**Product**
A remote-controlled, wheeled robot that strips concrete from walls with high-pressure water.

**Who needs it, and why**
Repair contractors work on car parks, tunnels and tanks. With hand lances, crews tire under the recoil and stand in flying debris. They want to set the machine at the wall, step back and strip one upright band after another.

**Work**
- Jet centre from 0.5 to 2.3 m above the floor
- Band at least 130 mm wide, swept at up to 0.2 m/s
- Distance to the wall adjustable over at least 500 mm
- Aim adjustable at least 25° up and down between passes
- Works in a lane 2.5 m wide under a 3.4 m ceiling

**Loads and stability**
- Rated for 600 N of jet recoil, so that larger nozzles can follow
- Stands free, without anchors, with a margin of 1.5 against tipping anywhere in the working range
- Drives along a level floor with the jets at any height

**Limits**
- 205 kg at most, without cables, hose and control case
- 230 V, 2,000 W of installed drive power
- IP65; slurry, grit and rebounding concrete all day
- Build cost under €35,000 at 40 robots a year

**Must connect to**
- Pump: 2,500 bar, 30 L/min
- Hose: DN 8, 22 mm outside, with an M20 x 1.5 cone-and-gland end
- Control case on its own trolley: 230 V 16 A, 24 V, CAN bus and a two-channel stop circuit

**Safety**
- Any emergency stop halts all motion and dumps the water pressure
- EN 1829-1 applies
- No finger access to moving drives

**Design reasoning**

**What the water asks for**

I start with the recoil. Four 0.5 mm nozzles at 2,500 bar push back with 2 × 250 N/mm² × 0.785 mm² = 390 N, and pass about 30 L/min, which is what the pump gives. The frame must carry 600 N. At 2.3 m that is 1.4 kN m at the floor, with nothing to hold on to but the robot's own weight.

An articulated arm is the first idea. With its shoulder at 1.4 m it must reach 0.9 m up and down, so 600 N puts 540 N m on the shoulder drive. On a straight mast the level recoil goes into guide rollers and the lift drive hardly feels it. I take the mast, with a horizontal boom that slides past it to set the distance to the wall.

**Three wheels and a heavy tail**

Four wheels would resist tipping better, but on a rough floor they need a pivoting axle. Three always stand. Two driven 400 mm tyres steer by their difference in speed, and a castor trails 1,290 mm behind the mast.

The robot tips over the line from the outer tyre to the castor. With a 1.0 m track it would have about 910 N m of restoring moment against 830 N m from 390 N at 2.3 m, a margin of only 1.1. At 1,630 mm it would still fall short of 1.5, with 1.46 when the jets aim 30° down from 2.3 m. I set the track at 1,800 mm. The weight then gives 2,246 N × 0.636 m = 1,430 N m.

Mast, boom and head hang ahead of the axle, so I bolt seven 10 mm steel plates, 22 kg together, to the rear post. At full height the centre of mass then lies 163 mm behind the axle: 364 N m against the wheel drives' combined peak of 240 N m. Without the plates only about 90 N m would remain, and the drives could lift the castor if they reversed with the tyres blocked.

**One section for five beams**

Mast, boom, cross beam, spine and rear post share one 90 x 80 mm aluminium 6063 extrusion. Its four corner rails are V-edged tracks for the rollers and solid metal for M8 threads. One robot uses 7.3 m, about 46 kg; the same section in steel would add some 87 kg. The cost target settles it too: one die, then sawing, drilling and tapping, and no welding jigs.

With 600 N at 2.6 m, the mast sees 600 N × 2.12 m = 1.27 kN m at its top bracket screws. Less the tapped holes, the section modulus is about 43 cm³, so the stress is near 30 MPa. A folded 6 mm steel bracket joins mast to cross beam, and four dowels set the mast square.

**Moving the head through grit**

The carriage is a milled 15 mm aluminium plate. Four grooved acetal rollers run on the mast and four on the boom, all on eccentric pins that set the racks' mesh and take up play. Rubber wipers clean the rails. With the boom fully out and 600 N aimed 30° up, the front boom roller carries about 2.3 kN. Its two 6202 bearings, with a static rating of about 3.7 kN each, can take that; the acetal groove has to prove itself.

- **Lift.** Carriage, boom and head weigh about 79 kg. With the hose and 300 N of downward recoil, that makes 1.1 kN. A belt or chain would drop the load if it parted, so I use a module 3 rack. A 0.55 kW motor through a 20:1 worm gives 3.75 N m × 20 × 0.7 / 0.03 m = 1.75 kN and 0.22 m/s. A 5 N m spring brake holds it, as the load puts at most 1.7 N m on the motor shaft.
- **Stand-off.** A self-locking 60:1 worm gives 19 N m on a 30 mm pinion, 1.27 kN against the 600 N recoil. Its rack hangs teeth down so that grit falls out.
- **Travel.** Each wheel gearmotor gives 70 N m, 350 N at the tyre, at 0.1 m/s. Rolling resistance at 5% of the weight is 112 N for the whole robot. Pulling one shoulder screw per hub frees the wheels for pushing.
- **Tilt.** This changes only between passes, so it gets no motor: a bushed pivot, an index pin with a hole every 15° and a clamp nut. The jet axis is level with the pivot, so the recoil does not try to turn the head.

**2,500 bar through a turning shaft**

A self-spinning nozzle needs no motor, but its speed follows the water. I drive the bar with a 1 kW servo through a 2:1 belt, at up to 1,250 rpm. At 0.2 m/s the head then climbs 9.6 mm per turn, and the outer nozzles cut a band 152 mm wide.

Water enters through a bought carbide gap seal on a 6 mm stem. Pressure on the stem pushes the shaft forward with 250 × 28.3 mm² = 7.1 kN; two angular-contact bearings share it. Belt drive and bearings need little of the motor's 8 N m at the shaft, so most is left for run-up and seal drag. The gap seal leaks by design, and open drains carry the leak away before it reaches the bearings.

An O-ring seals the gap seal in its nut. The other pressure joints from the inlet nut to the nozzles are 59° metal cones in 60° seats, each with a weep hole that lets a leak out. Shaft and inlet nut are 420 stainless, hardened to 35 HRC; the nozzle bar is age-hardened 17-4PH stainless. Seats and pilots are ground afterwards.

**Making forty a year**

No part justifies a mould or a press tool. Brackets, guards and covers are laser-cut, and folded where needed. Swivel parts, hubs and axles are turned, the belt case is milled and the round shroud is spun. Hood, wipers and skirt are cut from rubber sheet. I buy gearmotors, servo, wheels, castor, bearings, seals, nozzles and enclosures.

**One lead to the robot**

Each motor has its drive and absolute encoder built in, so a single trailing lead brings power, bus and stop circuit. A box on the spine feeds the wheels. From there a loom climbs a sprung pole and hangs in a 2.2 m loop from an arm on the carriage, which a second box serves. A stop opens the drive contactors, cuts the separate brake feed and opens the pump's dump valve, while the 24 V logic stays alive. The water hose hangs straight from the head, and a braided catch keeps its drag off the couplings.

**Assembly and service**

The base comes first, with the counterweight on before the mast goes up. The carriage runs down over the mast from above; then come boom, hood and the finished head. The stand-off drive comes out from behind with the boom in place. The pressure seal comes out with the inlet nut. The nozzle bar tightens with a 12 mm hexagon key from the front.

**Against the brief**

- Height: met with the head level, 0.42 to 2.6 m. **Narrowly missed** when aimed 30° up: the nozzles lie 218 mm ahead of the pivot, so the jets start at 0.53 m. Lowered by 30 mm, the boom would have no room over the left tyre; I ask the buyer whether 0.53 m will do. A head aimed down must stay above the left wheel; the controller enforces this from a tilt sensor.
- Band, sweep, distance, aim: met, with 152 mm, 0.22 m/s, 600 mm and 30° each way. The skirt can touch the wall over only 320 mm of those 600: it reaches 1,271 mm from the mast's middle, and the left tyre already takes up 951 mm. I ask the buyer whether that will do.
- Lane and ceiling: met, 2.26 m from skirt to far tyre with the boom out and the head tilted, and 3.08 m high.
- 600 N rating: to be tested. The mast's 30 MPa, some 90 MPa at the edges of its tapped holes, stays below the 6063-T6 yield of at least 160 MPa; the acetal rollers must prove their strength.
- Standing free with a margin of 1.5: met on paper with the 390 N nozzles. Level, they leave 1.74 even at 2.6 m. Aimed 30° down with the jets at 2.3 m, 1,430 N m against 899 N m makes 1.59, to be confirmed by weighing the finished robot wheel by wheel. **Missed at 600 N**: larger nozzles keep the margin only with the boom below 1.9 m when level and 1.3 m when aimed down. The controller must enforce those heights from the lift's encoder and the tilt sensor, and a locked setting must tell it which nozzles are fitted; neither is in the model yet. Full height would take about 335 kg, so I ask the buyer whether they will do.
- Driving at any height: **missed** while the hose drags. On a level floor with a slack hose the robot stands, but a 7° slope, or 140 N of hose drag at the top, would tip it. A second hose catch at the mast's foot must take that drag. Above it the hose needs 2.2 m of slack for the full lift, and how that stays clear of the tyres when the head is low is still to be worked out. The board in the spine's box cuts the drives when the frame leans 3°.
- Mass: **missed** by 24 kg. The pieces add up to 229 kg, 22 kg of it counterweight. Lighter, it would tip sooner, so I ask the buyer whether 229 kg will do.
- Power: met, 2,000 W at 230 V.
- Pump, hose and control case: the inlet, elbow and base connector match them. At 2,500 bar the nozzle bar stays below its yield on paper, with 970 MPa against 1,170 MPa, and is to be tested. Its fatigue life, and the stresses in shaft and inlet nut, must still be worked out.
- IP65: the drives and boxes are rated for it; the assembled robot is to be tested.
- Stop circuit, finger access and EN 1829-1: designed in, to be tested.
- Cost: not costed, so the €35,000 is not shown; bought parts, machining and assembly must be priced first.

The weakest spot is the nozzle bar. A plain 4 mm passage sees about 255 MPa. Where the feed holes break in, I estimate 730 MPa of tension and 970 MPa of combined stress, above the yield of the shaft's 420 stainless. So the bar is 17-4PH stainless aged to a yield of 1,170 MPa, a margin of 1.2, and abrasive paste pressed through its passages rounds those edges to at least 0.3 mm. Each bar must pass a proof test at 3,750 bar before anyone uses it. That puts up to 1,450 MPa on the edges, so they may yield a little; how many pump starts they then last is to be tested.

**A bar that can burst, a mast that can topple**

The model that follows does not have the second hose catch yet. That catch, the strength sums, the nozzle bar's tests, the costing and the buyer's answers on jet height, skirt and mass hold up its release; larger nozzles also wait for the controller's height limits, the locked setting and the buyer's answer on the heights.

design.py (build123d, millimetres) builds the pieces and their assembly, and ends with product, the parts list, where each made piece names the folder of its shop programs. Its other words: bodies: what moves as one, the first standing still; joins: how the copies of a body hold; joints: a tree, each at 0 in the pose drawn; stops: copies that meet at the end of a range; couples: gears, screws, belts and cables; rolls: how it runs on the floor; cables: drawn only; order: each copy with the way it comes from, and how far; show: about six seconds of the product at work; along: threaded on before the wire is fixed; carries: the load of its use; yearly: how many are made in a year; spec: the ratings, loads, sizes and flows of such a product; drives: what moves each axis; tools: tool points with their payload. Part 1 of 4:

FILE: design.py
"""Wheeled mast robot that water-jets walls. x runs away from the wall, y along it toward the castor."""

import math
from functools import cache

from build123d import *


X, Y, Z = Vector(1, 0, 0), Vector(0, 1, 0), Vector(0, 0, 1)
UP, DOWN = (Align.CENTER, Align.CENTER, Align.MIN), (Align.CENTER, Align.CENTER, Align.MAX)

# Metric threads: pitch, tap drill, clearance hole
PITCH = {3: 0.5, 4: 0.7, 5: 0.8, 6: 1, 8: 1.25, 10: 1.5, 12: 1.75, 16: 2}
CORE = {3: 2.5, 4: 3.3, 5: 4.2, 6: 5, 8: 6.8, 10: 8.5, 12: 10.2, 16: 14}
CLEAR = {3: 3.4, 4: 4.5, 5: 5.5, 6: 6.6, 8: 9, 10: 11, 12: 13.5}
FINE = 1.5  # pitch of the fine threads
SUNK = 2.24  # ISO 10642 head, in diameters
POINT = 0.3  # a drill's point, in diameters
EDGE_BREAK = 0.3  # on cut edges that a hand meets, where the piece is too long for the tumbler

# The one extruded section of mast, boom and base: a box with four V-edged corner rails
BEAM_W, BEAM_D = 90, 80
RAIL, RECESS, VEE = 18, 8, 5
WEB, VOID_CORNER = 6, 4
RAIL_U, RAIL_V = 35, BEAM_D / 2 - RAIL / 2  # screw lines on the wide and on the narrow faces
RAIL_TAP, END_TAP = 14.5, 22
EYE_D, EYE_IN = 22, 50  # the coupling hole near each beam end
KEY_HOLE = 15  # the rack screws and their key pass through the mast here
CAP_T = 6

# Base
BEAM_L, BEAM_Y, BEAM_Z = 1470, 130, 370  # the length sets the track, 1800
SPINE_L, JOINT_T = 1010, 10
POST_L, POST_Z = 450, 200
SPINE_Y = BEAM_Y + BEAM_D / 2 + JOINT_T
POST_Y = SPINE_Y + SPINE_L + JOINT_T + BEAM_D / 2
JOINT_L, JOINT_PITCH = 160, 62
HAT_T, HAT_R, HAT_H, HAT_LEG, HAT_FOOT = 6, 8, 270, 55, 135
HAT_ROWS, HAT_COLUMNS = (-115, -80, 80, 115), (-118, -92, 92, 118)
DOWEL_D, DOWEL_L, DOWEL_FIT, DOWEL_DEPTH = 8, 16, 0.02, 12  # two in the mast and two in the cross beam set the mast square
DOWEL_SLOT_W, DOWEL_SLOT_L = 8.05, 9  # in the bracket, the second dowel of each pair stands in a slot that points at the first
CORNER_T, CORNER_R, CORNER_L, CORNER_ARM = 6, 8, 125, 65
CORNER_SCREWS, CORNER_LEG_SCREW, CORNER_EYE = (42, 106), 46, 74
LEG_T, LEG_R, LEG_W, LEG_TOP, LEG_LIP, LEG_BOSS = 10, 15, 110, 585, 75, 58
LEG_ROWS = range(-1, 5)  # rows of holes, in half screw pitches from the beam's middle; the spare ones serve other set-ups

# Wheels: 4.00-8 tyres on stub axles; sizes along the axle count from the leg's outer face
TYRE_D, TYRE_W, RIM_D, DISC_T, LUGS, TYRE_RIB_D = 400, 100, 204, 4, 18, 290
AXLE_Y, AXLE_Z, AXLE_D = 50, TYRE_D / 2, 25
WHEEL_AT, HUB_AT, HUB_PIN, HUB_PCD, HUB_END = 155, 100, 116, 80, 165
HUB_D, HUB_PIN_D, HUB_FLOAT = 50, 10, 0.5  # a fitted shoulder screw drives the hub; with it out, the hub turns free
GEAR_PCD, PILOT_D, GEAR_SPIGOT, HOUSING_FLANGE = 85, 70, 3, 12  # face of a size 050 worm gear
AXLE_BEARINGS, AXLE_SEAL, AXLE_KEY = (-4, 70), 88, (-78, -28)
CASTOR_D, CASTOR_W, CASTOR_TRAIL, CASTOR_HOLES = 150, 45, 50, (52.5, 40)

# Counterweight on the rear post, 22 kg in plates that one hand lifts, against the boom's overhang and the hose's drag.
# Against level jets it stands by its own weight: 1430 N m against their 820 at the top of the mast
WEIGHT_T = 10
REAR_WEIGHTS, REAR_WEIGHT_W, REAR_WEIGHT_H, REAR_WEIGHT_Z, REAR_WEIGHT_SCREW = 7, 190, 210, 310, 70

# Mast and lift
MAST_L, MAST_Z, FOOT_T, FOOT_W, FOOT_HEEL = 2960, 40, 8, 96, 220
BOOM_Z, LOWEST, HIGHEST = 1850, 420, 2600
LIFT_M, LIFT_FACE, LIFT_RACK_H, LIFT_RACK_TEETH, LIFT_RACK_Z = 3, 30, 25, 246, 555
PINION_TEETH, BACKLASH = 20, 0.06  # backlash in modules
LIFT_RACK_L = LIFT_RACK_TEETH * math.pi * LIFT_M
LIFT_RACK_SCREWS = [LIFT_RACK_L / 2 + (k - 5.5) * 200 for k in range(12)]
WEB_U, WEB_V = BEAM_W / 2 - RECESS, BEAM_D / 2 - RECESS
STOP_T, STOP_R, STOP_L, STOP_LIP, STOP_SCREW, STOP_BUFFER = 6, 8, 70, 42, 50, 24
BUFFER_D, BUFFER_H = 20, 20
FLAG_W, FLAG_L, FLAG_T, FLAG_PITCH = 20, 70, 5, 50

# Carriage: x as in the robot, heights from the boom's middle
PLATE_GAP, PLATE_T = 14, 15
PLATE_L, PLATE_X, PLATE_H, TOWER_X, TOWER_H, PLATE_SHOULDER = 530, 150, 280, (-150, 130), 357, (260, 214)
PLATE_BACK = -BEAM_D / 2 - PLATE_GAP
PLATE_FRONT = PLATE_BACK - PLATE_T
ROLLER_D, ROLLER_W, GROOVE_D, GROOVE_W = 80, 24, 68, RAIL - 2 * VEE  # the groove bears on a rail's crest and on both its flanks
ROLLER_REACH = BEAM_W / 2 + GROOVE_D / 2 + 0.02
ROLLER_AT = PLATE_GAP + RAIL / 2 - ROLLER_W / 2
PIN_AF, PIN_BORE, ECCENTRIC, ROLLER_CAP_T = 22, 10.2, 0.75, 5
MAST_ROLLERS_Z, BOOM_ROLLERS = (-70, 290), 350
LIFT_PINION = (-WEB_U - LIFT_RACK_H + LIFT_M - LIFT_M * PINION_TEETH / 2, 190)
GUARD_W, GUARD_H, GUARD_OUT, GUARD_GAP, GUARD_HEM = 88, 88, 127, 3, 6.5  # over the lift pinion and the mast's rollers
GUARD_FOOT, GUARD_SCREW = 16, (-72, 9.5)
SENSOR_X, SENSOR_Z, SENSOR_GAP = 13, 310, 2
COVER_T, COVER_R, COVER_IN, COVER_OUT, COVER_AT, COVER_SCREW = 2, 2, 48, 135, ROLLER_AT + ROLLER_W + ROLLER_CAP_T, (248, 116)
DECK_L, DECK_T, DECK_SCREWS_X = 660, 8, (-135, -95, 85, 108)
OPENING = (-72, 72, -54, 45)
HOOD_L, HOOD_X, HOOD_T, HOOD_FLAT, HOOD_R, HOOD_ANGLE, HOOD_FLAP = 810, -5, 5, 160, 130, 75, 140
HOOD_CORNERS = (40, 110)
HOOP_X, HOOP_W, HOOP_T, HOOP_BOLT = 200, 50, 3, 110
CLAMP_L, CLAMP_T, CLAMP_R, CLAMP_SCREWS = 250, 5, 5, (108, 64)
ARM_X, ARM_Z, ARM_TAB = 45, 48, 70
WIPER_T, WIPER_SCREWS, WIPER_Y, CLINCH_HOLE = 6, (86, 104), -34, 6.4
HOOD_SLEEVE, WIPER_SLEEVE, SLEEVE_FLANGE = 10, 8, 1  # screws clamp on these sleeves, not on the rubber

# Boom and stand-off
BOOM_L, BOOM_TAIL, BOOM_OUT, BOOM_IN = 1420, 660, 220, 380
BOOM_Y = PLATE_FRONT - PLATE_GAP - BEAM_D / 2
FEED_M, FEED_RACK, FEED_RACK_TEETH, FEED_RACK_X, FEED_FACE = 1.5, 17, 138, -90, 15
FEED_RACK_L = FEED_RACK_TEETH * math.pi * FEED_M
FEED_RACK_Z = BEAM_W / 2 - RAIL  # it hangs under the upper rail with its teeth down, so that grit falls out
FEED_RACK_SCREWS = [(FEED_RACK_L / 2 + k * 120, 7) for k in (-2.5, -1.5, -0.5, 0.5, 1.5, 2.5)]
FEED_PINION = (315, FEED_RACK_Z - FEED_RACK + FEED_M - FEED_M * PINION_TEETH / 2)
FEED_PCD, FEED_PILOT, FEED_SHAFT, FEED_HUB, FEED_HUB_L = 65, 55, 14, 26, 12  # face of a size 030 worm gear
FEED_FLANGE_T, FEED_FLANGE_X, FEED_FLANGE_Y, FEED_FLANGE_EDGE, FEED_WINDOW = 8, (-50, 32), (-34, 72), 9, 78

# Head: sizes along the tool count toward the wall from the belt case's back
PIVOT_X, PIVOT_BACK, PIVOT_D, PIVOT_AF, TILT, TILT_STEP = -805, 65, 20, 30, 30, 15
QUADRANT_T, QUADRANT_R, INDEX_R, SLOT_R, QUADRANT_SCREWS = 8, 138, 90, 120, (72, 190)
INDEX_HOLE, CLAMP_ANGLE, CLAMP_BOLT, CLAMP_BOLT_L, SLOT_W = 8.4, -65, 10, 35, 10.4  # the bolt's square neck ends the tilt in its slot
TILT_SENSOR, TILT_SENSOR_SCREW = (30, 52, 20), 20
CRADLE_T, BUSH_D, BUSH_FLANGE = 10, 25, 1.5
CASE_W, CASE_H, CASE_FLOOR, CASE_POCKET, CASE_CORNER, BELT_CENTRES = 90, 44, 16, 41, 9, 82.8
CASE_SIDE_SCREWS, GASKET_T, GASKET_SQUEEZE, LID_T = (-32, 3, 38), 1, 0.2, 6
MOTOR_W, MOTOR_L = 80, 215
MOTOR_PILOT, MOTOR_PCD, MOTOR_FLANGE, MOTOR_SHAFT, MOTOR_SHAFT_L = 70, 90, 10, 19, 35  # 80 mm servo flange
MOTOR_HOLE = MOTOR_PILOT + 2  # the motor slides on its screws to tension the belt
BELT_PITCH, BELT_W, PULLEY_TEETH, PULLEY_AT, PULLEY_W = 5, 15, (48, 24), 23, 19  # HTD 5M
BODY_D, BODY_L, BODY_PCD, BODY_PILOT, NUT_THREAD = 72, 137, 59, 44, 52
WATER_BAR, NOZZLE_BORE = 2500, 0.5  # four such jets take 30 L/min and push back with 390 N at most
SHAFT_D, PASSAGE, TIP_THREAD, TIP_L, TIP_RELIEF, TIP_GAP = 20, 4, 18, 19, 3.15, 2  # the gap lets the cone seat before the shoulder
SHAFT_AF, SHAFT_FLATS = 17, (59, 77)  # between lid and shroud: a spanner holds the shaft here while the bar is tightened to 60 N m
SEAT_ANGLE, NOSE_ANGLE = 60, 59  # the water's joints are ground cones, metal on metal, that meet at the nose; each has a weep hole
CONE_NOSE, CONE_MOUTH, CONE_ROOT, WEEP_D = 6, 8, 15, 2
STEM_D, STEM_BORE, STEM_THREAD, STEM_THREAD_L, STEM_AF = 6, 3.2, 12, 10, 10  # the seal's carbide stem
STEM_PILOT, STEM_PILOT_L, SPIGOT_L = 13, 6, 8  # ground pilots centre the stem in the shaft, and the inlet nut in the bearings' bore
SWIVEL_BEARINGS, REAR_SEAL_AT, SHAFT_END, BACKUP_AT = (-26, -40, -64), -76, -96, -109
SEAL_D, SEAL_L, SEAL_NOSE, REAR_SEAL_D, REAR_SEAL_W = 12, 10, (9, 3), 30, 7
LEAK_ROOM, DRAIN_AT, DRAIN_D, RING_DRAIN_D = 26, -90, 8, 6  # the seal's leak and the stem's weep run off here without pressure
TELLTALE_AT, TELLTALE_D = -67, 3  # drains what passes the lip seal before it reaches the sealed rear bearing
INLET_AT, INLET_THREAD, INLET_SEAT, INLET_BORE, NUT_AF = -162, 26, 12, 7, 55  # M26 x 1.5 gland for 9/16 inch high-pressure tube
PULLEY_FLOAT = 0.6  # under its circlip
BAR_AT, BAR_L, BAR_W, BAR_TIP, BAR_H, BAR_PASSAGE = 96, 200, 40, 30, 50, 33
BAR_KEY, BAR_KEY_DEPTH, BAR_KEY_PILOT = 12, 7.5, (12.2, 9)  # a hexagon key reaches the bar inside the shroud
NOZZLES, NOZZLE_THREAD, NOZZLE_PITCH, NOZZLE_CORE = (-76, -42, 42, 76), 6.35, 25.4 / 28, 5.5  # 1/4-28 UNF
NOZZLE_SHANK, NOZZLE_TAP, NOZZLE_PORT, NOZZLE_FEED, NOZZLE_H, NOZZLE_GAP = 5, 6.5, 9.5, 3.2, 7, 1
NOZZLE_NOSE, NOZZLE_SEAT, PLUG_NOSE, PLUG_SEAT = 3.5, 4.3, 4.5, 6.5
PLUG_THREAD, PLUG_L, PLUG_TAP, PLUG_PORT = 14, 11, 13, 16  # the water pushes a plug out with 4 to 8 kN; it is tightened to 30 N m
HOSE_EYE_AT, HOSE_GRIP_AT, HOSE_GRIP_L, HOSE_ROPE_D = (100, -48), 90, 180, 4  # the hose catch and its anchor on the cradle
SHROUD_D, SHROUD_T, SHROUD_R, SHROUD_AT, SHROUD_H, SHROUD_HOLE = 286, 2, 10, 85, 80, 42  # its rim stands 12 ahead of the nozzles
SHROUD_PORT_D, SHROUD_PORT_AT = 25, 95  # for rinsing; a blind grommet keeps fingers out
SKIRT_T, SKIRT_W, SKIRT_LAP, BAND_W = 4, 40, 24, 12
HEAD_Y = BOOM_Y - BEAM_D / 2 - QUADRANT_T - CRADLE_T - CASE_W / 2

# Cable pole, boxes and board
POLE_Y, ROD_D, ROD_L, ROD_EYE, SPRING_L, STUD_L = 670, 40, 260, 35, 110, 20
POLE_FLANGE, POLE_FLANGE_T, POLE_BOSS, POLE_FOOT_H, POLE_SCREW = 96, 8, 56, 68, 25
BOX_L, BOX_W, BOX_H, BOX_LID, BOX_WALL, BOX_POSTS = 220, 120, 66, 15, 4, (101, 51)
BASE_BOX_Y, CARRIAGE_BOX, BOX_PLATE_T = 1050, (195, 100), 6
BOARD_L, BOARD_W, BOARD_T, BOARD_AT, BOARD_HOLES = 120, 56, 1.6, (4, 20, 10), (55, 23)
BOARD_TERMINALS, TERMINAL_Y, TERMINAL_PITCH = (-35, -12, 12, 32), -20, 3.5
STRIP_AT, STRIP_WAYS, STRIP_PITCH, STRIP_W, STRIP_H, STRIP_SCREW = (0, -38), 16, 10, 32, 22, 85
EARTH_AT, LUG_T, LUG_L = (-78, -6), 0.8, 14
SOCKET_Z, SOCKET_SCREWS, BUTTON_Z = 585, [(-17, -42), (17, 42)], 600  # the stop button faces the operator
TRUNK_D, LEAD_D, STOP_LEAD_D, SENSOR_LEAD_D, LOOM_D, CLIP_WALL, CLIP_SCREW = 16, 11, 6, 4, 40, 2.6, 10
LOOM_AT, LOOM_CLIP_Z, TRUNK_CLIP_Z, CLIP_SPACER_L, LOOM_SCREW_L = 28, -120, 330, 12, 25

# Round connectors by their coupling thread: thread in the wall, across flats, cable, length with the plug on
CONNECTORS = {23: (25, 29, TRUNK_D, 75), 17: (20, 24, LEAD_D, 62), 12: (16, 19, SENSOR_LEAD_D, 48)}
SOCKET_SHANK, SOCKET_IN, SOCKET_OUT, SOCKET_THREAD_L, PLUG_GRIP = 6, 10, 20, 10, 15


# ---------------------------------------------------------------- places

def seat(at, out, across=None):
    """A place whose z points out of a face."""
    return Plane(Vector(at), x_dir=across, z_dir=out).location


def pattern(home, points, z=0):
    return [home * Pos(x, y, z) for x, y in points]


def corners(a, b):
    return [(i * a, j * b) for j in (-1, 1) for i in (-1, 1)]


def circle_of(pcd):
    return corners(*[pcd / 2 * math.sqrt(0.5)] * 2)


def polar(r, angle):
    return r * math.cos(math.radians(angle)), r * math.sin(math.radians(angle))


def raised(places, h):
    return [p * Pos(0, 0, h) for p in places]


def turned_over(places):
    return [p * Rot(180, 0, 0) for p in places]


def within(home, places):
    return [home.inverse() * p for p in places]


def front(x, y, z):
    return seat((x, y, z), -Y, X)


def back(x, y, z):
    return seat((x, y, z), Y, -X)


END_PATTERN = corners(RAIL_U, RAIL_V)
FLIP = Rot(180, 0, 0)

# Base
BEAM_FRONT, BEAM_BACK, BEAM_TOP = BEAM_Y - BEAM_D / 2, BEAM_Y + BEAM_D / 2, BEAM_Z + BEAM_W / 2
CROSS_BEAM = seat((-BEAM_L / 2, BEAM_Y, BEAM_Z), X, Z)
SPINE = seat((0, SPINE_Y, BEAM_Z), Y, Z)
POST = Pos(0, POST_Y, POST_Z)
SPINE_FLANGE, POST_PLATE = back(0, BEAM_BACK, BEAM_Z), seat((0, POST_Y - BEAM_D / 2, BEAM_Z), -Y, Z)
HAT = Pos(0, 0, BEAM_Z)
SPINE_ENDS = pattern(SPINE * FLIP, END_PATTERN) + pattern(SPINE, END_PATTERN, SPINE_L)
FLANGE_SEATS = pattern(SPINE_FLANGE, corners(JOINT_PITCH, RAIL_U))
POST_SEATS = pattern(POST_PLATE, corners(JOINT_PITCH, RAIL_U))
POST_FOOT_SEATS = pattern(POST * FLIP, END_PATTERN)
CASTOR = POST * FLIP * Pos(0, 0, JOINT_T)
CASTOR_SEATS = pattern(CASTOR, corners(*CASTOR_HOLES))
HAT_BEAM_SEATS = pattern(front(0, BEAM_FRONT, BEAM_Z), [(x, z) for x in HAT_COLUMNS for z in (-RAIL_U, RAIL_U)])
HAT_MAST_SEATS = pattern(back(0, BEAM_D / 2, BEAM_Z), [(x, z) for z in HAT_ROWS for x in (-RAIL_U, RAIL_U)])
BEAM_DOWELS = pattern(front(0, BEAM_FRONT, BEAM_Z), [(s * sum(HAT_COLUMNS[2:]) / 2, s * RAIL_U) for s in (-1, 1)])
MAST_DOWELS = pattern(back(0, BEAM_D / 2, BEAM_Z), [(s * RAIL_U, s * sum(HAT_ROWS[2:]) / 2) for s in (-1, 1)])
DOWEL_SLOTS = [seat(second.position, second.z_axis.direction, second.position - first.position) for first, second in (BEAM_DOWELS, MAST_DOWELS)]
AXLES = [seat((s * (BEAM_L / 2 + LEG_T), AXLE_Y, AXLE_Z), s * X, s * Y) for s in (1, -1)]
LEG_HOLES = {k: [(BEAM_Y - AXLE_Y + s * RAIL_V, BEAM_Z - AXLE_Z + k * RAIL_U) for s in (-1, 1)] for k in LEG_ROWS}
LEG_SPARE_MOUTHS = [Pos(*hole) * face for face in (Location(), Pos(0, 0, -LEG_T) * FLIP) for k, row in LEG_HOLES.items() if abs(k) != 1 for hole in row]
LEG_SEATS = pattern(CROSS_BEAM, END_PATTERN, BEAM_L) + pattern(CROSS_BEAM * FLIP, END_PATTERN)
CORNERS = [seat((s * BEAM_L / 2, BEAM_FRONT, BEAM_Z), -Y, -s * X) for s in (1, -1)]
CORNER_BEAM_SEATS = [c * Pos(x, z) for c in CORNERS for x in CORNER_SCREWS for z in (-RAIL_U, RAIL_U)]
CORNER_LEG_SEATS = [c * seat((0, z, CORNER_LEG_SCREW), X) for c in CORNERS for z in (-RAIL_U / 2, RAIL_U / 2)]
HOUSING_SEATS = [p for a in AXLES for p in pattern(a, circle_of(GEAR_PCD), HOUSING_FLANGE)]
DISC_AT = WHEEL_AT - 5
WHEEL_SEATS = [p for a in AXLES for p in pattern(a, circle_of(HUB_PCD), DISC_AT + DISC_T)]
REAR_WEIGHT_PLACES = [back(0, POST_Y + BEAM_D / 2 + k * WEIGHT_T, REAR_WEIGHT_Z) for k in range(REAR_WEIGHTS)]
REAR_WEIGHT_SEATS = pattern(REAR_WEIGHT_PLACES[0], corners(RAIL_U, REAR_WEIGHT_SCREW))
WHEEL_MOTORS = [seat((s * BEAM_L / 2, AXLE_Y, AXLE_Z), -s * X, Y) for s in (1, -1)]
POLE = Pos(0, POLE_Y, BEAM_TOP)
POLE_SEATS = pattern(POLE, corners(RAIL_V, POLE_SCREW))
BOX_PLATE = seat((BEAM_D / 2, BASE_BOX_Y, BEAM_Z), X, Y)
BASE_BOX = BOX_PLATE * Pos(0, 0, BOX_PLATE_T)
BOX_PLATE_SEATS = pattern(BOX_PLATE, corners(JOINT_PITCH, RAIL_U))
SOCKET, BUTTON = back(0, POST_Y + WEB_V, SOCKET_Z), seat((WEB_U, POST_Y, BUTTON_Z), X, Y)
POST_GEAR_SEATS = pattern(SOCKET, SOCKET_SCREWS) + pattern(BUTTON, [(0, -38), (0, 38)])

# Mast
MAST = Pos(0, 0, MAST_Z)
MAST_FOOT_SEATS = pattern(MAST * FLIP, END_PATTERN)
LIFT_RACK = seat((-WEB_U, 0, LIFT_RACK_Z), -X, Z)
LIFT_RACK_SEATS = [LIFT_RACK * Pos(x, 0) * FLIP for x in LIFT_RACK_SCREWS]
DECK_Z = TOWER_H + DECK_T
CLAMP_Z = DECK_Z + HOOD_T
FLAGS = [front(x, -WEB_V, z + SENSOR_Z) for x, z in ((-SENSOR_X, LOWEST), (SENSOR_X, HIGHEST))]
FLAG_SEATS = [p for f in FLAGS for p in pattern(f, [(0, -FLAG_PITCH / 2), (0, FLAG_PITCH / 2)])]

# An end stop's origin lies on the beam under its lip's working face; its x points at the carriage
STOPS = [seat((0, -BEAM_D / 2, LOWEST - PLATE_H / 2 - BUFFER_H), -Y, Z),
         seat((0, -BEAM_D / 2, HIGHEST + CLAMP_Z + CLAMP_T + BUFFER_H), -Y, -Z),
         seat((PLATE_X + PLATE_L / 2 + BOOM_OUT + BUFFER_H, BOOM_Y + BEAM_D / 2, BOOM_Z), Y, -X),
         seat((PLATE_X - PLATE_L / 2 - BOOM_IN - BUFFER_H, BOOM_Y + BEAM_D / 2, BOOM_Z), Y, X)]
STOP_PATTERN = [(STOP_SCREW, -RAIL_U), (STOP_SCREW, RAIL_U)]
STOP_SEATS = [p for s in STOPS for p in pattern(s, STOP_PATTERN)]
BUFFER_SEAT = seat((0, 0, STOP_BUFFER), X)

# Carriage
PLATE = front(0, PLATE_BACK, BOOM_Z)
ROLLER_SEATS = [seat((s * ROLLER_REACH, PLATE_BACK, BOOM_Z + z), Y, Z) for s in (-1, 1) for z in MAST_ROLLERS_Z]
ROLLER_SEATS += [seat((PLATE_X + i * BOOM_ROLLERS / 2, PLATE_FRONT, BOOM_Z + s * ROLLER_REACH), -Y, X) for s in (-1, 1) for i in (-1, 1)]
ROLLER_AXES = [p * Pos(ECCENTRIC, 0) for p in ROLLER_SEATS]  # the pins on one side set the rack's mesh, those opposite take up the play
ROLLERS = raised(ROLLER_AXES, ROLLER_AT)
COVERS = [front(PLATE_X, PLATE_FRONT, BOOM_Z) * Rot(0, 0, a) for a in (0, 180)]
COVER_SEATS = [c * Pos(s * COVER_SCREW[0], COVER_SCREW[1]) for c in COVERS for s in (-1, 1)]
LIFT_MOTOR = front(LIFT_PINION[0], PLATE_FRONT, BOOM_Z + LIFT_PINION[1])
LIFT_MOTOR_SEATS = pattern(LIFT_MOTOR * FLIP, circle_of(GEAR_PCD), PLATE_T)
LIFT_PINION_AT = -PLATE_FRONT - LIFT_FACE / 2
PINION_GUARD_W = MAST_ROLLERS_Z[1] - MAST_ROLLERS_Z[0] + GUARD_W
PINION_GUARD = seat((0, PLATE_BACK, BOOM_Z + sum(MAST_ROLLERS_Z) / 2), Y, X)
ROLLER_GUARDS = [back(0, PLATE_BACK, BOOM_Z + z) for z in MAST_ROLLERS_Z]
GUARD_SEATS = [g * Pos(GUARD_SCREW[0], s * (w / 2 + GUARD_SCREW[1])) for g, w in zip((PINION_GUARD, *ROLLER_GUARDS), (PINION_GUARD_W, GUARD_W, GUARD_W)) for s in (-1, 1)]
FEED_FLANGE = seat((FEED_PINION[0], PLATE_BACK, BOOM_Z + FEED_PINION[1]), Y, Z)
FEED_FLANGE_PATTERN = [(x, y) for x in FEED_FLANGE_X for y in FEED_FLANGE_Y]
FEED_FLANGE_SEATS = pattern(FEED_FLANGE, FEED_FLANGE_PATTERN)
FEED_MOTOR = FEED_FLANGE * Pos(0, 0, FEED_FLANGE_T)
FEED_MOTOR_SEATS = pattern(FEED_FLANGE * FLIP, circle_of(FEED_PCD))
FEED_PINION_AT = FEED_FLANGE_T + PLATE_T + PLATE_GAP + RECESS - FEED_RACK + 1
SENSORS = [front(x, -WEB_V - FLAG_T - SENSOR_GAP, BOOM_Z + SENSOR_Z) for x in (-SENSOR_X, SENSOR_X)]
DECK, HOOD, CLAMP = (Pos(0, 0, BOOM_Z + z) for z in (TOWER_H, DECK_Z, CLAMP_Z))
DECK_SEATS = pattern(DECK, [(x, PLATE_BACK - PLATE_T / 2) for x in DECK_SCREWS_X])
CLAMP_PATTERN = [(-CLAMP_SCREWS[0], CLAMP_SCREWS[1]), CLAMP_SCREWS, (-CLAMP_SCREWS[0], 0), (CLAMP_SCREWS[0], 0)]
HOOP_PATTERN = [(HOOP_X, -HOOD_FLAT / 4), (HOOP_X, HOOD_FLAT / 4)]
WIPERS = [CLAMP * Pos(0, 0, CLAMP_T), CLAMP * Pos(0, 0, CLAMP_T + WIPER_T) * Rot(0, 180, 0)]
WIPER_PATTERN = [(s * x, WIPER_Y) for s in (1, -1) for x in WIPER_SCREWS]
WIPERS += [c * seat((x, 0, -PLATE_BACK), X, Y) for c in COVERS for x in (-PLATE_L / 2 - WIPER_T, PLATE_L / 2)]  # and one on each end of a roller cover, for the boom
COVER_WIPER_SEATS = [c * seat((s * PLATE_L / 2, r, WIPER_Y - PLATE_BACK), s * X) for c in COVERS for s in (-1, 1) for r in WIPER_SCREWS]
WIPER_SEATS = pattern(CLAMP, WIPER_PATTERN, CLAMP_T) + COVER_WIPER_SEATS
ARM_Y = HOOD_FLAT / 2 + CLAMP_R + CLAMP_T + 5
ARM = CLAMP * seat((ARM_X, ARM_Y, ARM_Z), Y, Z)
CARRIAGE_BOX_AT = seat((CARRIAGE_BOX[0], PLATE_BACK, BOOM_Z + CARRIAGE_BOX[1]), Y, Z)
BOXES = [BASE_BOX, CARRIAGE_BOX_AT]
BOX_SEATS = [p for b in BOXES for p in pattern(b * FLIP, corners(*BOX_POSTS))]

# Cable clips: one on the rear post, three on the spine, two on the cross beam, one on the carriage plate, one on the cable arm's end
CLIPS = [seat((WEB_U, POST_Y + 7, TRUNK_CLIP_Z), X, Z), *(seat((s * WEB_V, y, BEAM_Z), s * X, s * Y) for s, y in ((1, 760), (1, 400), (-1, 400))), *(back(x, BEAM_Y + WEB_V, BEAM_Z) for x in (-260, -545)),
         seat((CARRIAGE_BOX[0] + LOOM_AT, PLATE_BACK + CLIP_SPACER_L, BOOM_Z + LOOM_CLIP_Z), Y, Z), ARM * Rot(0, 0, -90) * Pos(0, -LOOM_D / 2 - CLIP_SCREW, SPRING_L + ROD_L)]
CLIP_CABLES = [TRUNK_D, *5 * [LEAD_D], TRUNK_D, LOOM_D]
CLIP_SEATS = [c * Pos(0, d / 2 + CLIP_SCREW) for c, d in zip(CLIPS, CLIP_CABLES)]
CLIP_SPACER = CLIP_SEATS[6] * Pos(0, 0, -CLIP_SPACER_L)

# Boom and head
BOOM = seat((BOOM_TAIL - BOOM_L, BOOM_Y, BOOM_Z), X, Z)
CAPS = [POST * Pos(0, 0, POST_L), MAST * Pos(0, 0, MAST_L), BOOM * FLIP, BOOM * Pos(0, 0, BOOM_L)]
CAP_SEATS = [p for c in CAPS for p in pattern(c, END_PATTERN)]
FEED_RACK_AT = seat((FEED_RACK_X, BOOM_Y + WEB_V + FEED_RACK / 2, BOOM_Z + FEED_RACK_Z), -Z, X)
FEED_RACK_SEATS = [FEED_RACK_AT * seat((x, FEED_RACK / 2, z), -Y) for x, z in FEED_RACK_SCREWS]
QUADRANT = front(PIVOT_X, BOOM_Y - BEAM_D / 2, BOOM_Z)
QUADRANT_SEATS = pattern(QUADRANT, [(x, z) for x in QUADRANT_SCREWS for z in (-RAIL_U, RAIL_U)])
CRADLE = QUADRANT * Pos(0, 0, QUADRANT_T)
HEAD = seat((PIVOT_X - PIVOT_BACK, HEAD_Y, BOOM_Z), -X, -Y)
SPIN_MOTOR = HEAD * Pos(0, BELT_CENTRES)
CASE_SIDE_SEATS = [HEAD * seat((-CASE_W / 2, y, CASE_FLOOR / 2), -X) for y in CASE_SIDE_SCREWS]
CASE_PATTERN = [(x, y + BELT_CENTRES / 2) for x, y in corners(CASE_W / 2 - CASE_CORNER, (BELT_CENTRES + CASE_W) / 2 - CASE_CORNER)]
LID_AT = CASE_H + GASKET_T - GASKET_SQUEEZE
MOTOR_SEATS = pattern(SPIN_MOTOR * FLIP, circle_of(MOTOR_PCD))
PLUNGER = CRADLE * Pos(0, -INDEX_R, CRADLE_T)
CLAMP_KNOB = CRADLE * Pos(*polar(SLOT_R, CLAMP_ANGLE), CRADLE_T)
CLAMP_BOLT_AT = QUADRANT * Rot(0, 0, CLAMP_ANGLE) * Pos(SLOT_R, 0) * FLIP
TILT_SENSOR_AT = HEAD * seat((-CASE_W / 2, BELT_CENTRES, CASE_FLOOR / 2), -X, Z)
TILT_SENSOR_SEATS = pattern(TILT_SENSOR_AT, [(0, -TILT_SENSOR_SCREW), (0, TILT_SENSOR_SCREW)])
BAR = HEAD * Pos(0, 0, BAR_AT) * Rot(0, 0, 90)
PLUG_SEATS = [seat((s * BAR_L / 2, 0, BAR_PASSAGE), s * X) for s in (-1, 1)]
ELBOW = HEAD * Pos(0, 0, INLET_AT) * Rot(0, 0, -30) * FLIP
ELBOW_AT, ELBOW_W, FERRULE_L, HOSE_THREAD, HOSE_THREAD_L = 32, 36, 80, 20, 11
FERRULE = ELBOW * seat((ELBOW_W / 2, 0, ELBOW_AT), X, -Z)
HOSE_GRIP, HOSE_EYE = FERRULE * Pos(0, 0, HOSE_GRIP_AT), CRADLE * Pos(*HOSE_EYE_AT, CRADLE_T) * Rot(0, 0, 90)
HOSE_EYE_SCREW = HOSE_EYE * FLIP * Pos(0, 0, CRADLE_T)
MOTOR_OUTLET = seat((0, 0, -MOTOR_L), -Z)

# Sockets: place in the box, size. Base: trunk, right wheel, left wheel, loom. Carriage: loom, lift, stand-off, spin, the two end switches
BASE_PORTS = [(seat((-60, -BOX_W / 2, 48), -Y), 23), (seat((-BOX_L / 2, 18, 30), -X), 17), (seat((-BOX_L / 2, -18, 30), -X), 17), (seat((-70, BOX_W / 2, 42), Y), 23)]
CARRIAGE_PORTS = [(seat((-BOX_L / 2, LOOM_AT, CLIP_SPACER_L + CLIP_WALL + TRUNK_D / 2), -X), 23), (seat((-BOX_L / 2, -22, 42), -X), 17), (seat((BOX_L / 2, 20, 46), X), 17), (seat((BOX_L / 2, -20, 46), X), 17),
                  (seat((BOX_L / 2, 20, 17), X), 12), (seat((BOX_L / 2, -20, 17), X), 12)]
PORTS = [(box * p, size) for box, ports in zip(BOXES, (BASE_PORTS, CARRIAGE_PORTS)) for p, size in ports] + [(SPIN_MOTOR * MOTOR_OUTLET, 12)]  # the last is the tilt sensor's


# ---------------------------------------------------------------- features and sketches

def drill(places, d, depth, point=False):
    with Locations(*places):
        Cylinder(d / 2, depth, align=DOWN, mode=Mode.SUBTRACT)
    if point:
        with Locations(*raised(places, -depth)):
            Cone(0, d / 2, POINT * d, align=DOWN, mode=Mode.SUBTRACT)


def tap(places, size, depth):
    """Blind tapped holes."""
    drill(places, CORE[size], depth + 1.6 * PITCH[size], point=True)
    drill(places, size, depth)


def dowel_holes(places):
    drill(places, DOWEL_D - DOWEL_FIT, DOWEL_DEPTH, point=True)


def countersink(places, size, depth):
    """Clearance holes for ISO 10642 screws."""
    drill(places, CLEAR[size], depth)
    with Locations(*places):
        Cone(size / 2, SUNK * size / 2, (SUNK - 1) * size / 2, align=DOWN, mode=Mode.SUBTRACT)


def break_mouths(places, d):
    with Locations(*places):
        Cone(d / 2, d / 2 + EDGE_BREAK, EDGE_BREAK, align=DOWN, mode=Mode.SUBTRACT)


def open_holes(places, d):
    """Holes through a beam's web that stay open to the hand."""
    drill(places, d, WEB)
    break_mouths(places, d)


def cut_edges(part, t):
    """The square edges round both faces of a sheet t thick."""
    normals = {}
    for face in part.faces():
        for edge in face.edges():
            normals.setdefault(edge, []).append(face.normal_at(edge @ 0.5))
    return [edge for edge, ways in normals.items() if abs(ways[0].dot(ways[-1])) < 0.1 and abs(edge.length - t) > 0.01]


def on_top(points, z):
    return pattern(Location(), points, z)


def outline(points, radius=0):
    """A polygon with rounded corners; a third number is that corner's own radius."""
    with BuildSketch() as shape:
        Polygon(*[p[:2] for p in points], align=None)
        for p in points:
            if r := p[2] if len(p) > 2 else radius:
                fillet(shape.vertices().sort_by_distance((p[0], p[1], 0))[0], r)
    return shape.sketch


def rectangle(x0, x1, y0, y1, radius=0):
    return outline([(x0, y0), (x1, y0), (x1, y1), (x0, y1)], radius)


def bent(middle, t, r):
    """The section of sheet t thick, bent to inner radius r, whose middle runs through these corners."""
    points = [Vector(p) for p in middle]
    ways = [(b - a).normalized() for a, b in zip(points, points[1:])]
    left, right = [], []
    for p, a, b in zip(points, ways[:1] + ways, ways + ways[-1:]):
        mitre, turn = Z.cross(a + b) * (t / 2 / (1 + a.dot(b))), a.cross(b).Z
        inner, outer = (r, r + t) if abs(turn) > 1e-6 else (0, 0)
        left.append(((p + mitre).X, (p + mitre).Y, inner if turn > 0 else outer))
        right.append(((p - mitre).X, (p - mitre).Y, outer if turn > 0 else inner))
    return outline(right + left[::-1])


def chamfered(profile):
    """The corners (diameter, z) of a turned profile; a third number is a 45 degree chamfer between that diameter and its face."""
    points = []
    for k, (d, z, *edge) in enumerate(profile):
        if not edge:
            points.append((d, z))
            continue
        for other in (k - 1, k + 1):
            d1, z1 = profile[other % len(profile)][:2]
            points.append((d + math.copysign(2 * edge[0], d1 - d), z) if z1 == z else (d, z + math.copysign(edge[0], z1 - z)))
    return points


def turned(profile):
    """The half section, in the XZ plane, of a piece that is turned about z."""
    return Plane.XZ * outline([(d / 2, z) for d, z in chamfered(profile)])


def hexagon(af):
    with BuildSketch() as shape:
        RegularPolygon(af / 2, 6, major_radius=False)
    return shape.sketch


def key_slot(width, length):
    with BuildSketch() as shape:
        SlotOverall(length, width)
    return shape.sketch


def key_seat(shaft, width, depth, z0, z1):
    """Cuts a DIN 6885 key seat into the +x side of a shaft."""
    extrude(Plane((shaft / 2 - depth, 0, (z0 + z1) / 2), x_dir=Z, z_dir=X) * key_slot(width, z1 - z0), depth + 1, mode=Mode.SUBTRACT)


def key_way(width, to, z0, z1):
    extrude(Plane.XY.offset(z0) * rectangle(0, to, -width / 2, width / 2), z1 - z0, mode=Mode.SUBTRACT)


def spur_gear(module, teeth):
    """Involute teeth of 20 degrees; the first lies on +x."""
    pitch_r, pressure = module * teeth / 2, math.radians(20)
    base, root, tip = pitch_r * math.cos(pressure), pitch_r - 1.25 * module, pitch_r + module

    def half_angle(r):
        roll = math.acos(min(base / r, 1))
        return math.degrees((math.pi / 2 - BACKLASH) / teeth + math.tan(pressure) - pressure - math.tan(roll) + roll)

    radii = [base + (tip - base) * (k / 5) ** 1.5 for k in range(6)]
    with BuildSketch() as shape:
        with BuildLine():
            for at in (k * 360 / teeth for k in range(teeth)):
                Line(polar(root, at - half_angle(base)), polar(base, at - half_angle(base)))
                Spline([polar(r, at - half_angle(r)) for r in radii])
                RadiusArc(polar(tip, at - half_angle(tip)), polar(tip, at + half_angle(tip)), -tip)
                Spline([polar(r, at + half_angle(r)) for r in radii[::-1]])
                Line(polar(base, at + half_angle(base)), polar(root, at + half_angle(base)))
                RadiusArc(polar(root, at + half_angle(base)), polar(root, at + 360 / teeth - half_angle(base)), -root)
        make_face()
    return shape.sketch


def rack_side(module, teeth, height):
    """A rack from the side; both ends lie in the middle of a gap, so that lengths butt together."""
    pitch, lean, root = math.pi * module, module * math.tan(math.radians(20)), height - 2.25 * module
    tooth = [(-pitch / 4 - 1.25 * lean, root), (-pitch / 4 + lean, height), (pitch / 4 - lean, height), (pitch / 4 + 1.25 * lean, root)]
    top = [((k + 0.5) * pitch + x, z) for k in range(teeth) for x, z in tooth]
    return outline([(0, 0), (teeth * pitch, 0), (teeth * pitch, root), *top[::-1], (0, root)])


# ---------------------------------------------------------------- beams

def all_round(quarter):
    half = quarter + [(-u, v) for u, v in quarter[::-1]]
    return half + [(-u, -v) for u, v in half]


BEAM_OUTLINE = all_round([(WEB_U, BEAM_D / 2 - RAIL), (BEAM_W / 2 - VEE, BEAM_D / 2 - RAIL), (BEAM_W / 2, BEAM_D / 2 - RAIL + VEE), (BEAM_W / 2, BEAM_D / 2 - VEE),
                          (BEAM_W / 2 - VEE, BEAM_D / 2), (BEAM_W / 2 - RAIL, BEAM_D / 2), (BEAM_W / 2 - RAIL, WEB_V)])
BEAM_VOID = all_round([(WEB_U - WEB, WEB_V - WEB - VOID_CORNER), (WEB_U - WEB - VOID_CORNER, WEB_V - WEB)])


def extrusion(length, eyes):
    """A sawn length of the section, with coupling holes through its wide faces."""
    extrude(outline(BEAM_OUTLINE) - outline(BEAM_VOID), length)
    open_holes([seat((0, s * WEB_V, z), s * Y) for z in eyes for s in (-1, 1)], EYE_D)


def make_cross_beam():
    with BuildPart() as beam:
        extrusion(BEAM_L, (CORNER_EYE, BEAM_L / 2, BEAM_L - CORNER_EYE))
        tap(within(CROSS_BEAM, LEG_SEATS), 8, END_TAP)
        tap(within(CROSS_BEAM, HAT_BEAM_SEATS + FLANGE_SEATS + CORNER_BEAM_SEATS), 8, RAIL_TAP)
        dowel_holes(within(CROSS_BEAM, BEAM_DOWELS))
        drill(within(CROSS_BEAM, CLIP_SEATS[4:6]), 5, WEB)
    return beam.part


def make_spine():
    with BuildPart() as beam:
        extrusion(SPINE_L, (EYE_IN, SPINE_L - EYE_IN))
        tap(within(SPINE, SPINE_ENDS), 8, END_TAP)
        tap(within(SPINE, POLE_SEATS), 6, RAIL_TAP - 1)
        tap(within(SPINE, BOX_PLATE_SEATS), 8, RAIL_TAP)
        drill(within(SPINE, CLIP_SEATS[1:4]), 5, WEB)
    return beam.part


def make_rear_post():
    with BuildPart() as beam:
        extrusion(POST_L, (EYE_IN,))
        tap(within(POST, POST_FOOT_SEATS + CAP_SEATS[:4]), 8, END_TAP)
        tap(within(POST, POST_SEATS + REAR_WEIGHT_SEATS), 8, RAIL_TAP)
        drill(within(POST, POST_GEAR_SEATS + CLIP_SEATS[:1]), 5, WEB)
    return beam.part


def make_mast():
    with BuildPart() as beam:
        extrusion(MAST_L, (EYE_IN, MAST_L - EYE_IN))
        tap(within(MAST, MAST_FOOT_SEATS + CAP_SEATS[4:8]), 8, END_TAP)
        tap(within(MAST, HAT_MAST_SEATS + STOP_SEATS[:4]), 8, RAIL_TAP)
        dowel_holes(within(MAST, MAST_DOWELS))
        drill(within(MAST, raised(LIFT_RACK_SEATS, WEB)), CLEAR[8], WEB)
        open_holes(within(MAST, raised(LIFT_RACK_SEATS, 2 * WEB_U)), KEY_HOLE)
        drill(within(MAST, FLAG_SEATS), 5, WEB)
    return beam.part


def make_boom():
    with BuildPart() as beam:
        extrusion(BOOM_L, (EYE_IN, BOOM_L - EYE_IN))
        tap(within(BOOM, CAP_SEATS[8:]), 8, END_TAP)
        tap(within(BOOM, QUADRANT_SEATS + STOP_SEATS[4:]), 8, RAIL_TAP)
        drill(within(BOOM, FEED_RACK_SEATS), 5, WEB)
    return beam.part


def make_beam_cap():
    with BuildPart() as cap:
        extrude(rectangle(-BEAM_W / 2, BEAM_W / 2, -BEAM_D / 2, BEAM_D / 2, VEE), CAP_T)
        drill(on_top(END_PATTERN, CAP_T), CLEAR[8], CAP_T)
    return cap.part


def make_mast_foot():
    """Shuts the mast's lower end, clear of the floor; its heel points back under the base, and is no skid."""
    side = [(FOOT_W / 2, -FOOT_HEEL, 20), (FOOT_W / 2, BEAM_D / 2 + 3, VEE)]
    with BuildPart() as foot:
        extrude(outline(side + [(-x, y, r) for x, y, r in side[::-1]]), FOOT_T)
        countersink(on_top(END_PATTERN, FOOT_T), 8, FOOT_T)
        drill(on_top([(0, 0), (0, 35 - FOOT_HEEL)], FOOT_T), EYE_D, FOOT_T)  # drain, and lashing eye
    return foot.part


# ---------------------------------------------------------------- base

def joint_plate(end_pattern):
    """Joins the spine's end to the face of another beam."""
    with BuildPart() as plate:
        extrude(rectangle(-JOINT_L / 2, JOINT_L / 2, -BEAM_W / 2 - 5, BEAM_W / 2 + 5, 10), JOINT_T)
        drill(on_top(corners(JOINT_PITCH, RAIL_U), JOINT_T), CLEAR[8], JOINT_T)
        countersink(turned_over(on_top(end_pattern, 0)), 8, JOINT_T)
    return plate.part


def make_spine_flange():
    return joint_plate(corners(RAIL_V, RAIL_U))


def make_post_plate():
    return joint_plate(END_PATTERN)


def make_castor_plate():
    with BuildPart() as plate:
        extrude(rectangle(-70, 70, -56, 56, 12), JOINT_T)
        countersink(on_top(END_PATTERN, JOINT_T), 8, JOINT_T)
        drill(on_top(corners(*CASTOR_HOLES), JOINT_T), 10, JOINT_T)
    return plate.part


def make_mast_bracket():
    crown, foot = (BEAM_D + HAT_T) / 2, BEAM_FRONT - HAT_T / 2
    shoulder = HAT_LEG + HAT_T / 2 + HAT_R + 20
    with BuildPart() as hat:
        extrude(bent([(-HAT_FOOT, foot), (-HAT_LEG, foot), (-HAT_LEG, crown), (HAT_LEG, crown), (HAT_LEG, foot), (HAT_FOOT, foot)], HAT_T, HAT_R), HAT_H / 2, both=True)
        extrude(Plane.XZ * outline(all_round([(HAT_FOOT, BEAM_W / 2 + 8), (shoulder, HAT_H / 2)]), 10), -2 * BEAM_FRONT, mode=Mode.INTERSECT)
        drill(within(HAT, raised(HAT_BEAM_SEATS + HAT_MAST_SEATS, HAT_T)), CLEAR[8], HAT_T)
        drill(within(HAT, raised([BEAM_DOWELS[0], MAST_DOWELS[0]], HAT_T)), DOWEL_D + DOWEL_FIT, HAT_T)
        for place in within(HAT, DOWEL_SLOTS):
            extrude(place * key_slot(DOWEL_SLOT_W, DOWEL_SLOT_L), HAT_T, mode=Mode.SUBTRACT)
    return hat.part


def make_corner_bracket():
    with BuildPart() as angle:
        extrude(Plane.XZ * bent([(CORNER_L, CORNER_T / 2), (CORNER_T / 2, CORNER_T / 2), (CORNER_T / 2, CORNER_ARM)], CORNER_T, CORNER_R), BEAM_W / 2 + 5, both=True)
        fillet(angle.edges().filter_by(Axis.Z).group_by(Axis.X)[-1] + angle.edges().filter_by(Axis.X).group_by(Axis.Z)[-1], 10)
        drill(within(CORNERS[0], raised(CORNER_BEAM_SEATS[:4] + CORNER_LEG_SEATS[:2], CORNER_T)), CLEAR[8], CORNER_T)
        drill(on_top([(CORNER_EYE, 0)], CORNER_T), EYE_D + 4, CORNER_T)
    return angle.part


def make_right_leg(deburred=True):
    """The origin is on the axle, in the outer face."""
    middle, level, top = BEAM_Y - AXLE_Y, BEAM_Z - AXLE_Z, LEG_TOP - AXLE_Z
    fore, aft, nose = middle - LEG_W / 2, middle + LEG_W / 2, BEAM_FRONT - CORNER_ARM - AXLE_Y
    side = [(-LEG_BOSS, -LEG_BOSS, 50), (LEG_BOSS - 10, -LEG_BOSS, 50), (aft, level - 70), (aft, top, 0), (fore, top, 0), (fore, level + 110), (nose, level + 60), (nose, level - 60), (-LEG_BOSS, 40)]
    with BuildPart() as leg:
        extrude(Plane.YZ * bent([(-LEG_BOSS, -LEG_T / 2), (top - LEG_T / 2, -LEG_T / 2), (top - LEG_T / 2, LEG_LIP)], LEG_T, LEG_R), aft, both=True)
        extrude(outline(side, 30), 2 * LEG_LIP, both=True, mode=Mode.INTERSECT)
        fillet(leg.edges().filter_by(Axis.Y).group_by(Axis.Z)[-1], 20)
        if deburred:
            chamfer(cut_edges(leg, LEG_T), EDGE_BREAK)
        drill([Location()], PILOT_D + 0.4, LEG_T)
        drill(on_top(circle_of(GEAR_PCD) + [hole for row in LEG_HOLES.values() for hole in row], 0), CLEAR[8], LEG_T)
        drill(within(AXLES[0], CORNER_LEG_SEATS[:2]), 8, LEG_T)
        if deburred:
            break_mouths(LEG_SPARE_MOUTHS, CLEAR[8])
    return leg.part

def make_left_leg(deburred=True):
    with BuildPart() as leg:
        add(make_right_leg(deburred))
        mirror(about=Plane.YZ, mode=Mode.REPLACE)
    return leg.part


def make_rear_weight():
    with BuildPart() as weight:
        extrude(rectangle(-REAR_WEIGHT_W / 2, REAR_WEIGHT_W / 2, -REAR_WEIGHT_H / 2, REAR_WEIGHT_H / 2, 15), WEIGHT_T)
        drill(on_top(corners(RAIL_U, REAR_WEIGHT_SCREW), WEIGHT_T), CLEAR[8], WEIGHT_T)
    return weight.part


# Two 6205 bearings and a 32 x 52 x 7 lip seal
AXLE_SEAT, AXLE_JOURNAL, HOUSING_START, HOUSING_END = 51.98, AXLE_D + 0.01, GEAR_SPIGOT + 0.5 - LEG_T, 96
HOUSING = [(AXLE_SEAT, HOUSING_START, 0.6), (PILOT_D - 0.04, HOUSING_START, 1), (PILOT_D - 0.04, 0), (104, 0, 0.5), (104, HOUSING_FLANGE, 1), (68, HOUSING_FLANGE), (68, HOUSING_END, 2), (AXLE_SEAT, HOUSING_END, 0.6),
           (AXLE_SEAT, AXLE_BEARINGS[1]), (46, AXLE_BEARINGS[1]), (46, AXLE_BEARINGS[0] + 15), (AXLE_SEAT, AXLE_BEARINGS[0] + 15)]
CLIP_GROOVE = (23.9, AXLE_BEARINGS[0] - 1.3, AXLE_BEARINGS[0])  # DIN 471 25
CENTRE_HOLE, AXLE_END = 5, HUB_END + HUB_FLOAT
AXLE = [(0, CENTRE_HOLE * math.sqrt(0.75) - 85), (CENTRE_HOLE, -85), (AXLE_D - 0.04, -85, 1), (AXLE_D - 0.04, CLIP_GROOVE[1]), CLIP_GROOVE[:2], CLIP_GROOVE[::2], (AXLE_JOURNAL, CLIP_GROOVE[2]),
        (AXLE_JOURNAL, AXLE_BEARINGS[1] + 15), (32, AXLE_BEARINGS[1] + 15, 0.3), (32, HUB_AT, 1), (AXLE_D - 0.04, HUB_AT), (AXLE_D - 0.04, AXLE_END, 1), (0, AXLE_END)]
HUB = [(AXLE_D, HUB_AT, 0.6), (HUB_D, HUB_AT, 1), (HUB_D, DISC_AT - 16), (108, DISC_AT - 16, 1), (108, DISC_AT, 1), (39.9, DISC_AT), (39.9, HUB_END, 1), (AXLE_D, HUB_END, 0.6)]
HUB_PIN_SEAT = seat((HUB_D / 2, 0, HUB_PIN), X)


def make_axle_housing():
    with BuildPart() as housing:
        revolve(turned(HOUSING))
        drill(on_top(circle_of(GEAR_PCD), HOUSING_FLANGE), CLEAR[8], HOUSING_FLANGE)
    return housing.part


def make_axle():
    with BuildPart() as axle:
        revolve(turned(AXLE))
        key_seat(AXLE_D, 8, 4, *AXLE_KEY)
        drill([HUB_PIN_SEAT], HUB_PIN_D, HUB_D)
        tap([Pos(0, 0, AXLE_END)], 10, 20)
    return axle.part


def make_hub():
    with BuildPart() as hub:
        revolve(turned(HUB))
        drill([HUB_PIN_SEAT], HUB_PIN_D, HUB_D)
        drill(on_top(circle_of(HUB_PCD), DISC_AT), 10, 16)
    return hub.part


POLE_FOOT = [(POLE_FLANGE, 0, 0.5), (POLE_FLANGE, POLE_FLANGE_T, 1), (POLE_BOSS, POLE_FLANGE_T), (POLE_BOSS, POLE_FOOT_H, 2), (ROD_D + 0.3, POLE_FOOT_H, 1),
             (ROD_D + 0.3, POLE_FLANGE_T), (22, POLE_FLANGE_T), (22, 0)]
ROD = [(0, 0), (ROD_D, 0, 2), (ROD_D, ROD_L, 2), (0, ROD_L)]
ROD_EYE_SEATS = [seat((ROD_D / 2, 0, z), X, Z) for z in (ROD_EYE, ROD_L - ROD_EYE)]
POLE_LOCK = seat((0, POLE_BOSS / 2, POLE_FLANGE_T + ROD_EYE), Y, Z)


def make_pole_foot():
    with BuildPart() as foot:
        revolve(turned(POLE_FOOT))
        drill(on_top(corners(RAIL_V, POLE_SCREW), POLE_FLANGE_T), CLEAR[6], POLE_FLANGE_T)
        drill([POLE_LOCK], CLEAR[10], POLE_BOSS / 2)
    return foot.part


def make_pole_rod():
    with BuildPart() as rod:
        revolve(turned(ROD))
        tap([Pos(0, 0, ROD_L)], 10, STUD_L + 3)
        tap(ROD_EYE_SEATS, 10, STUD_L + 5)
        tap([Location() * FLIP], 5, LOOM_SCREW_L)
    return rod.part


def make_box_plate():
    with BuildPart() as plate:
        extrude(rectangle(-BOX_L / 2, BOX_L / 2, -BOX_W / 2, BOX_W / 2, 9), BOX_PLATE_T)
        countersink(within(BOX_PLATE, raised(BOX_PLATE_SEATS, BOX_PLATE_T)), 8, BOX_PLATE_T)
        drill(within(BOX_PLATE, raised(BOX_SEATS[:4], BOX_PLATE_T)), CLEAR[5], BOX_PLATE_T)
    return plate.part


def make_node_board():
    with BuildPart() as board:
        extrude(rectangle(-BOARD_L / 2, BOARD_L / 2, -BOARD_W / 2, BOARD_W / 2), BOARD_T)
        drill(on_top(corners(*BOARD_HOLES), BOARD_T), 3.2, BOARD_T)
    return board.part


# ---------------------------------------------------------------- racks, pinions and stops

def make_lift_rack():
    with BuildPart() as rack:
        extrude(Plane.XZ * rack_side(LIFT_M, LIFT_RACK_TEETH, LIFT_RACK_H), LIFT_FACE / 2, both=True)
        tap(within(LIFT_RACK, LIFT_RACK_SEATS), 8, 12)
    return rack.part


def make_feed_rack():
    with BuildPart() as rack:
        extrude(Plane.XZ * rack_side(FEED_M, FEED_RACK_TEETH, FEED_RACK), FEED_RACK / 2, both=True)
        countersink(within(FEED_RACK_AT, raised(FEED_RACK_SEATS, FEED_RACK)), 5, FEED_RACK)
    return rack.part


LIFT_BLANK = [(AXLE_D, 0, 0.6), (LIFT_M * (PINION_TEETH + 2), 0, 1), (LIFT_M * (PINION_TEETH + 2), LIFT_FACE, 1), (AXLE_D, LIFT_FACE, 0.6)]
FEED_BLANK = [(FEED_SHAFT, -FEED_HUB_L, 0.5), (FEED_HUB, -FEED_HUB_L, 0.5), (FEED_HUB, 0), (FEED_M * (PINION_TEETH + 2), 0, 0.5), (FEED_M * (PINION_TEETH + 2), FEED_FACE, 0.5), (FEED_SHAFT, FEED_FACE, 0.5)]
KEYWAY_25, KEYWAY_20, KEYWAY_19, KEYWAY_14 = (8, 15.8), (6, 12.8), (6, 12.3), (5, 9.3)  # DIN 6885: width, and depth from the axis
FEED_SET_SCREW = seat((-FEED_HUB / 2, 0, -FEED_HUB_L / 2), -X)


def make_lift_pinion():
    with BuildPart() as pinion:
        revolve(turned(LIFT_BLANK))
        extrude(spur_gear(LIFT_M, PINION_TEETH), LIFT_FACE, mode=Mode.INTERSECT)
        key_way(*KEYWAY_25, 0, LIFT_FACE)
    return pinion.part


def make_feed_pinion():
    with BuildPart() as pinion:
        revolve(turned(FEED_BLANK))
        extrude(spur_gear(FEED_M, PINION_TEETH), FEED_FACE, both=True, mode=Mode.INTERSECT)
        key_way(*KEYWAY_14, -FEED_HUB_L, FEED_FACE)
        drill([FEED_SET_SCREW], 5, FEED_HUB / 2)
    return pinion.part


def make_end_stop():
    with BuildPart() as stop:
        extrude(Plane.XZ * bent([(STOP_L - STOP_T, STOP_T / 2), (-STOP_T / 2, STOP_T / 2), (-STOP_T / 2, STOP_LIP)], STOP_T, STOP_R), BEAM_W / 2, both=True)
        fillet(stop.edges().filter_by(Axis.Z).group_by(Axis.X)[-1], 5)
        fillet(stop.edges().filter_by(Axis.X).group_by(Axis.Z)[-1], 25)
        drill(on_top(STOP_PATTERN, STOP_T), CLEAR[8], STOP_T)
        drill([BUFFER_SEAT], 6, STOP_T)
    return stop.part


def make_switch_flag():
    with BuildPart() as flag:
        extrude(rectangle(-FLAG_W / 2, FLAG_W / 2, -FLAG_L / 2, FLAG_L / 2, 4), FLAG_T)
        countersink(on_top([(0, -FLAG_PITCH / 2), (0, FLAG_PITCH / 2)], FLAG_T), 5, FLAG_T)
    return flag.part
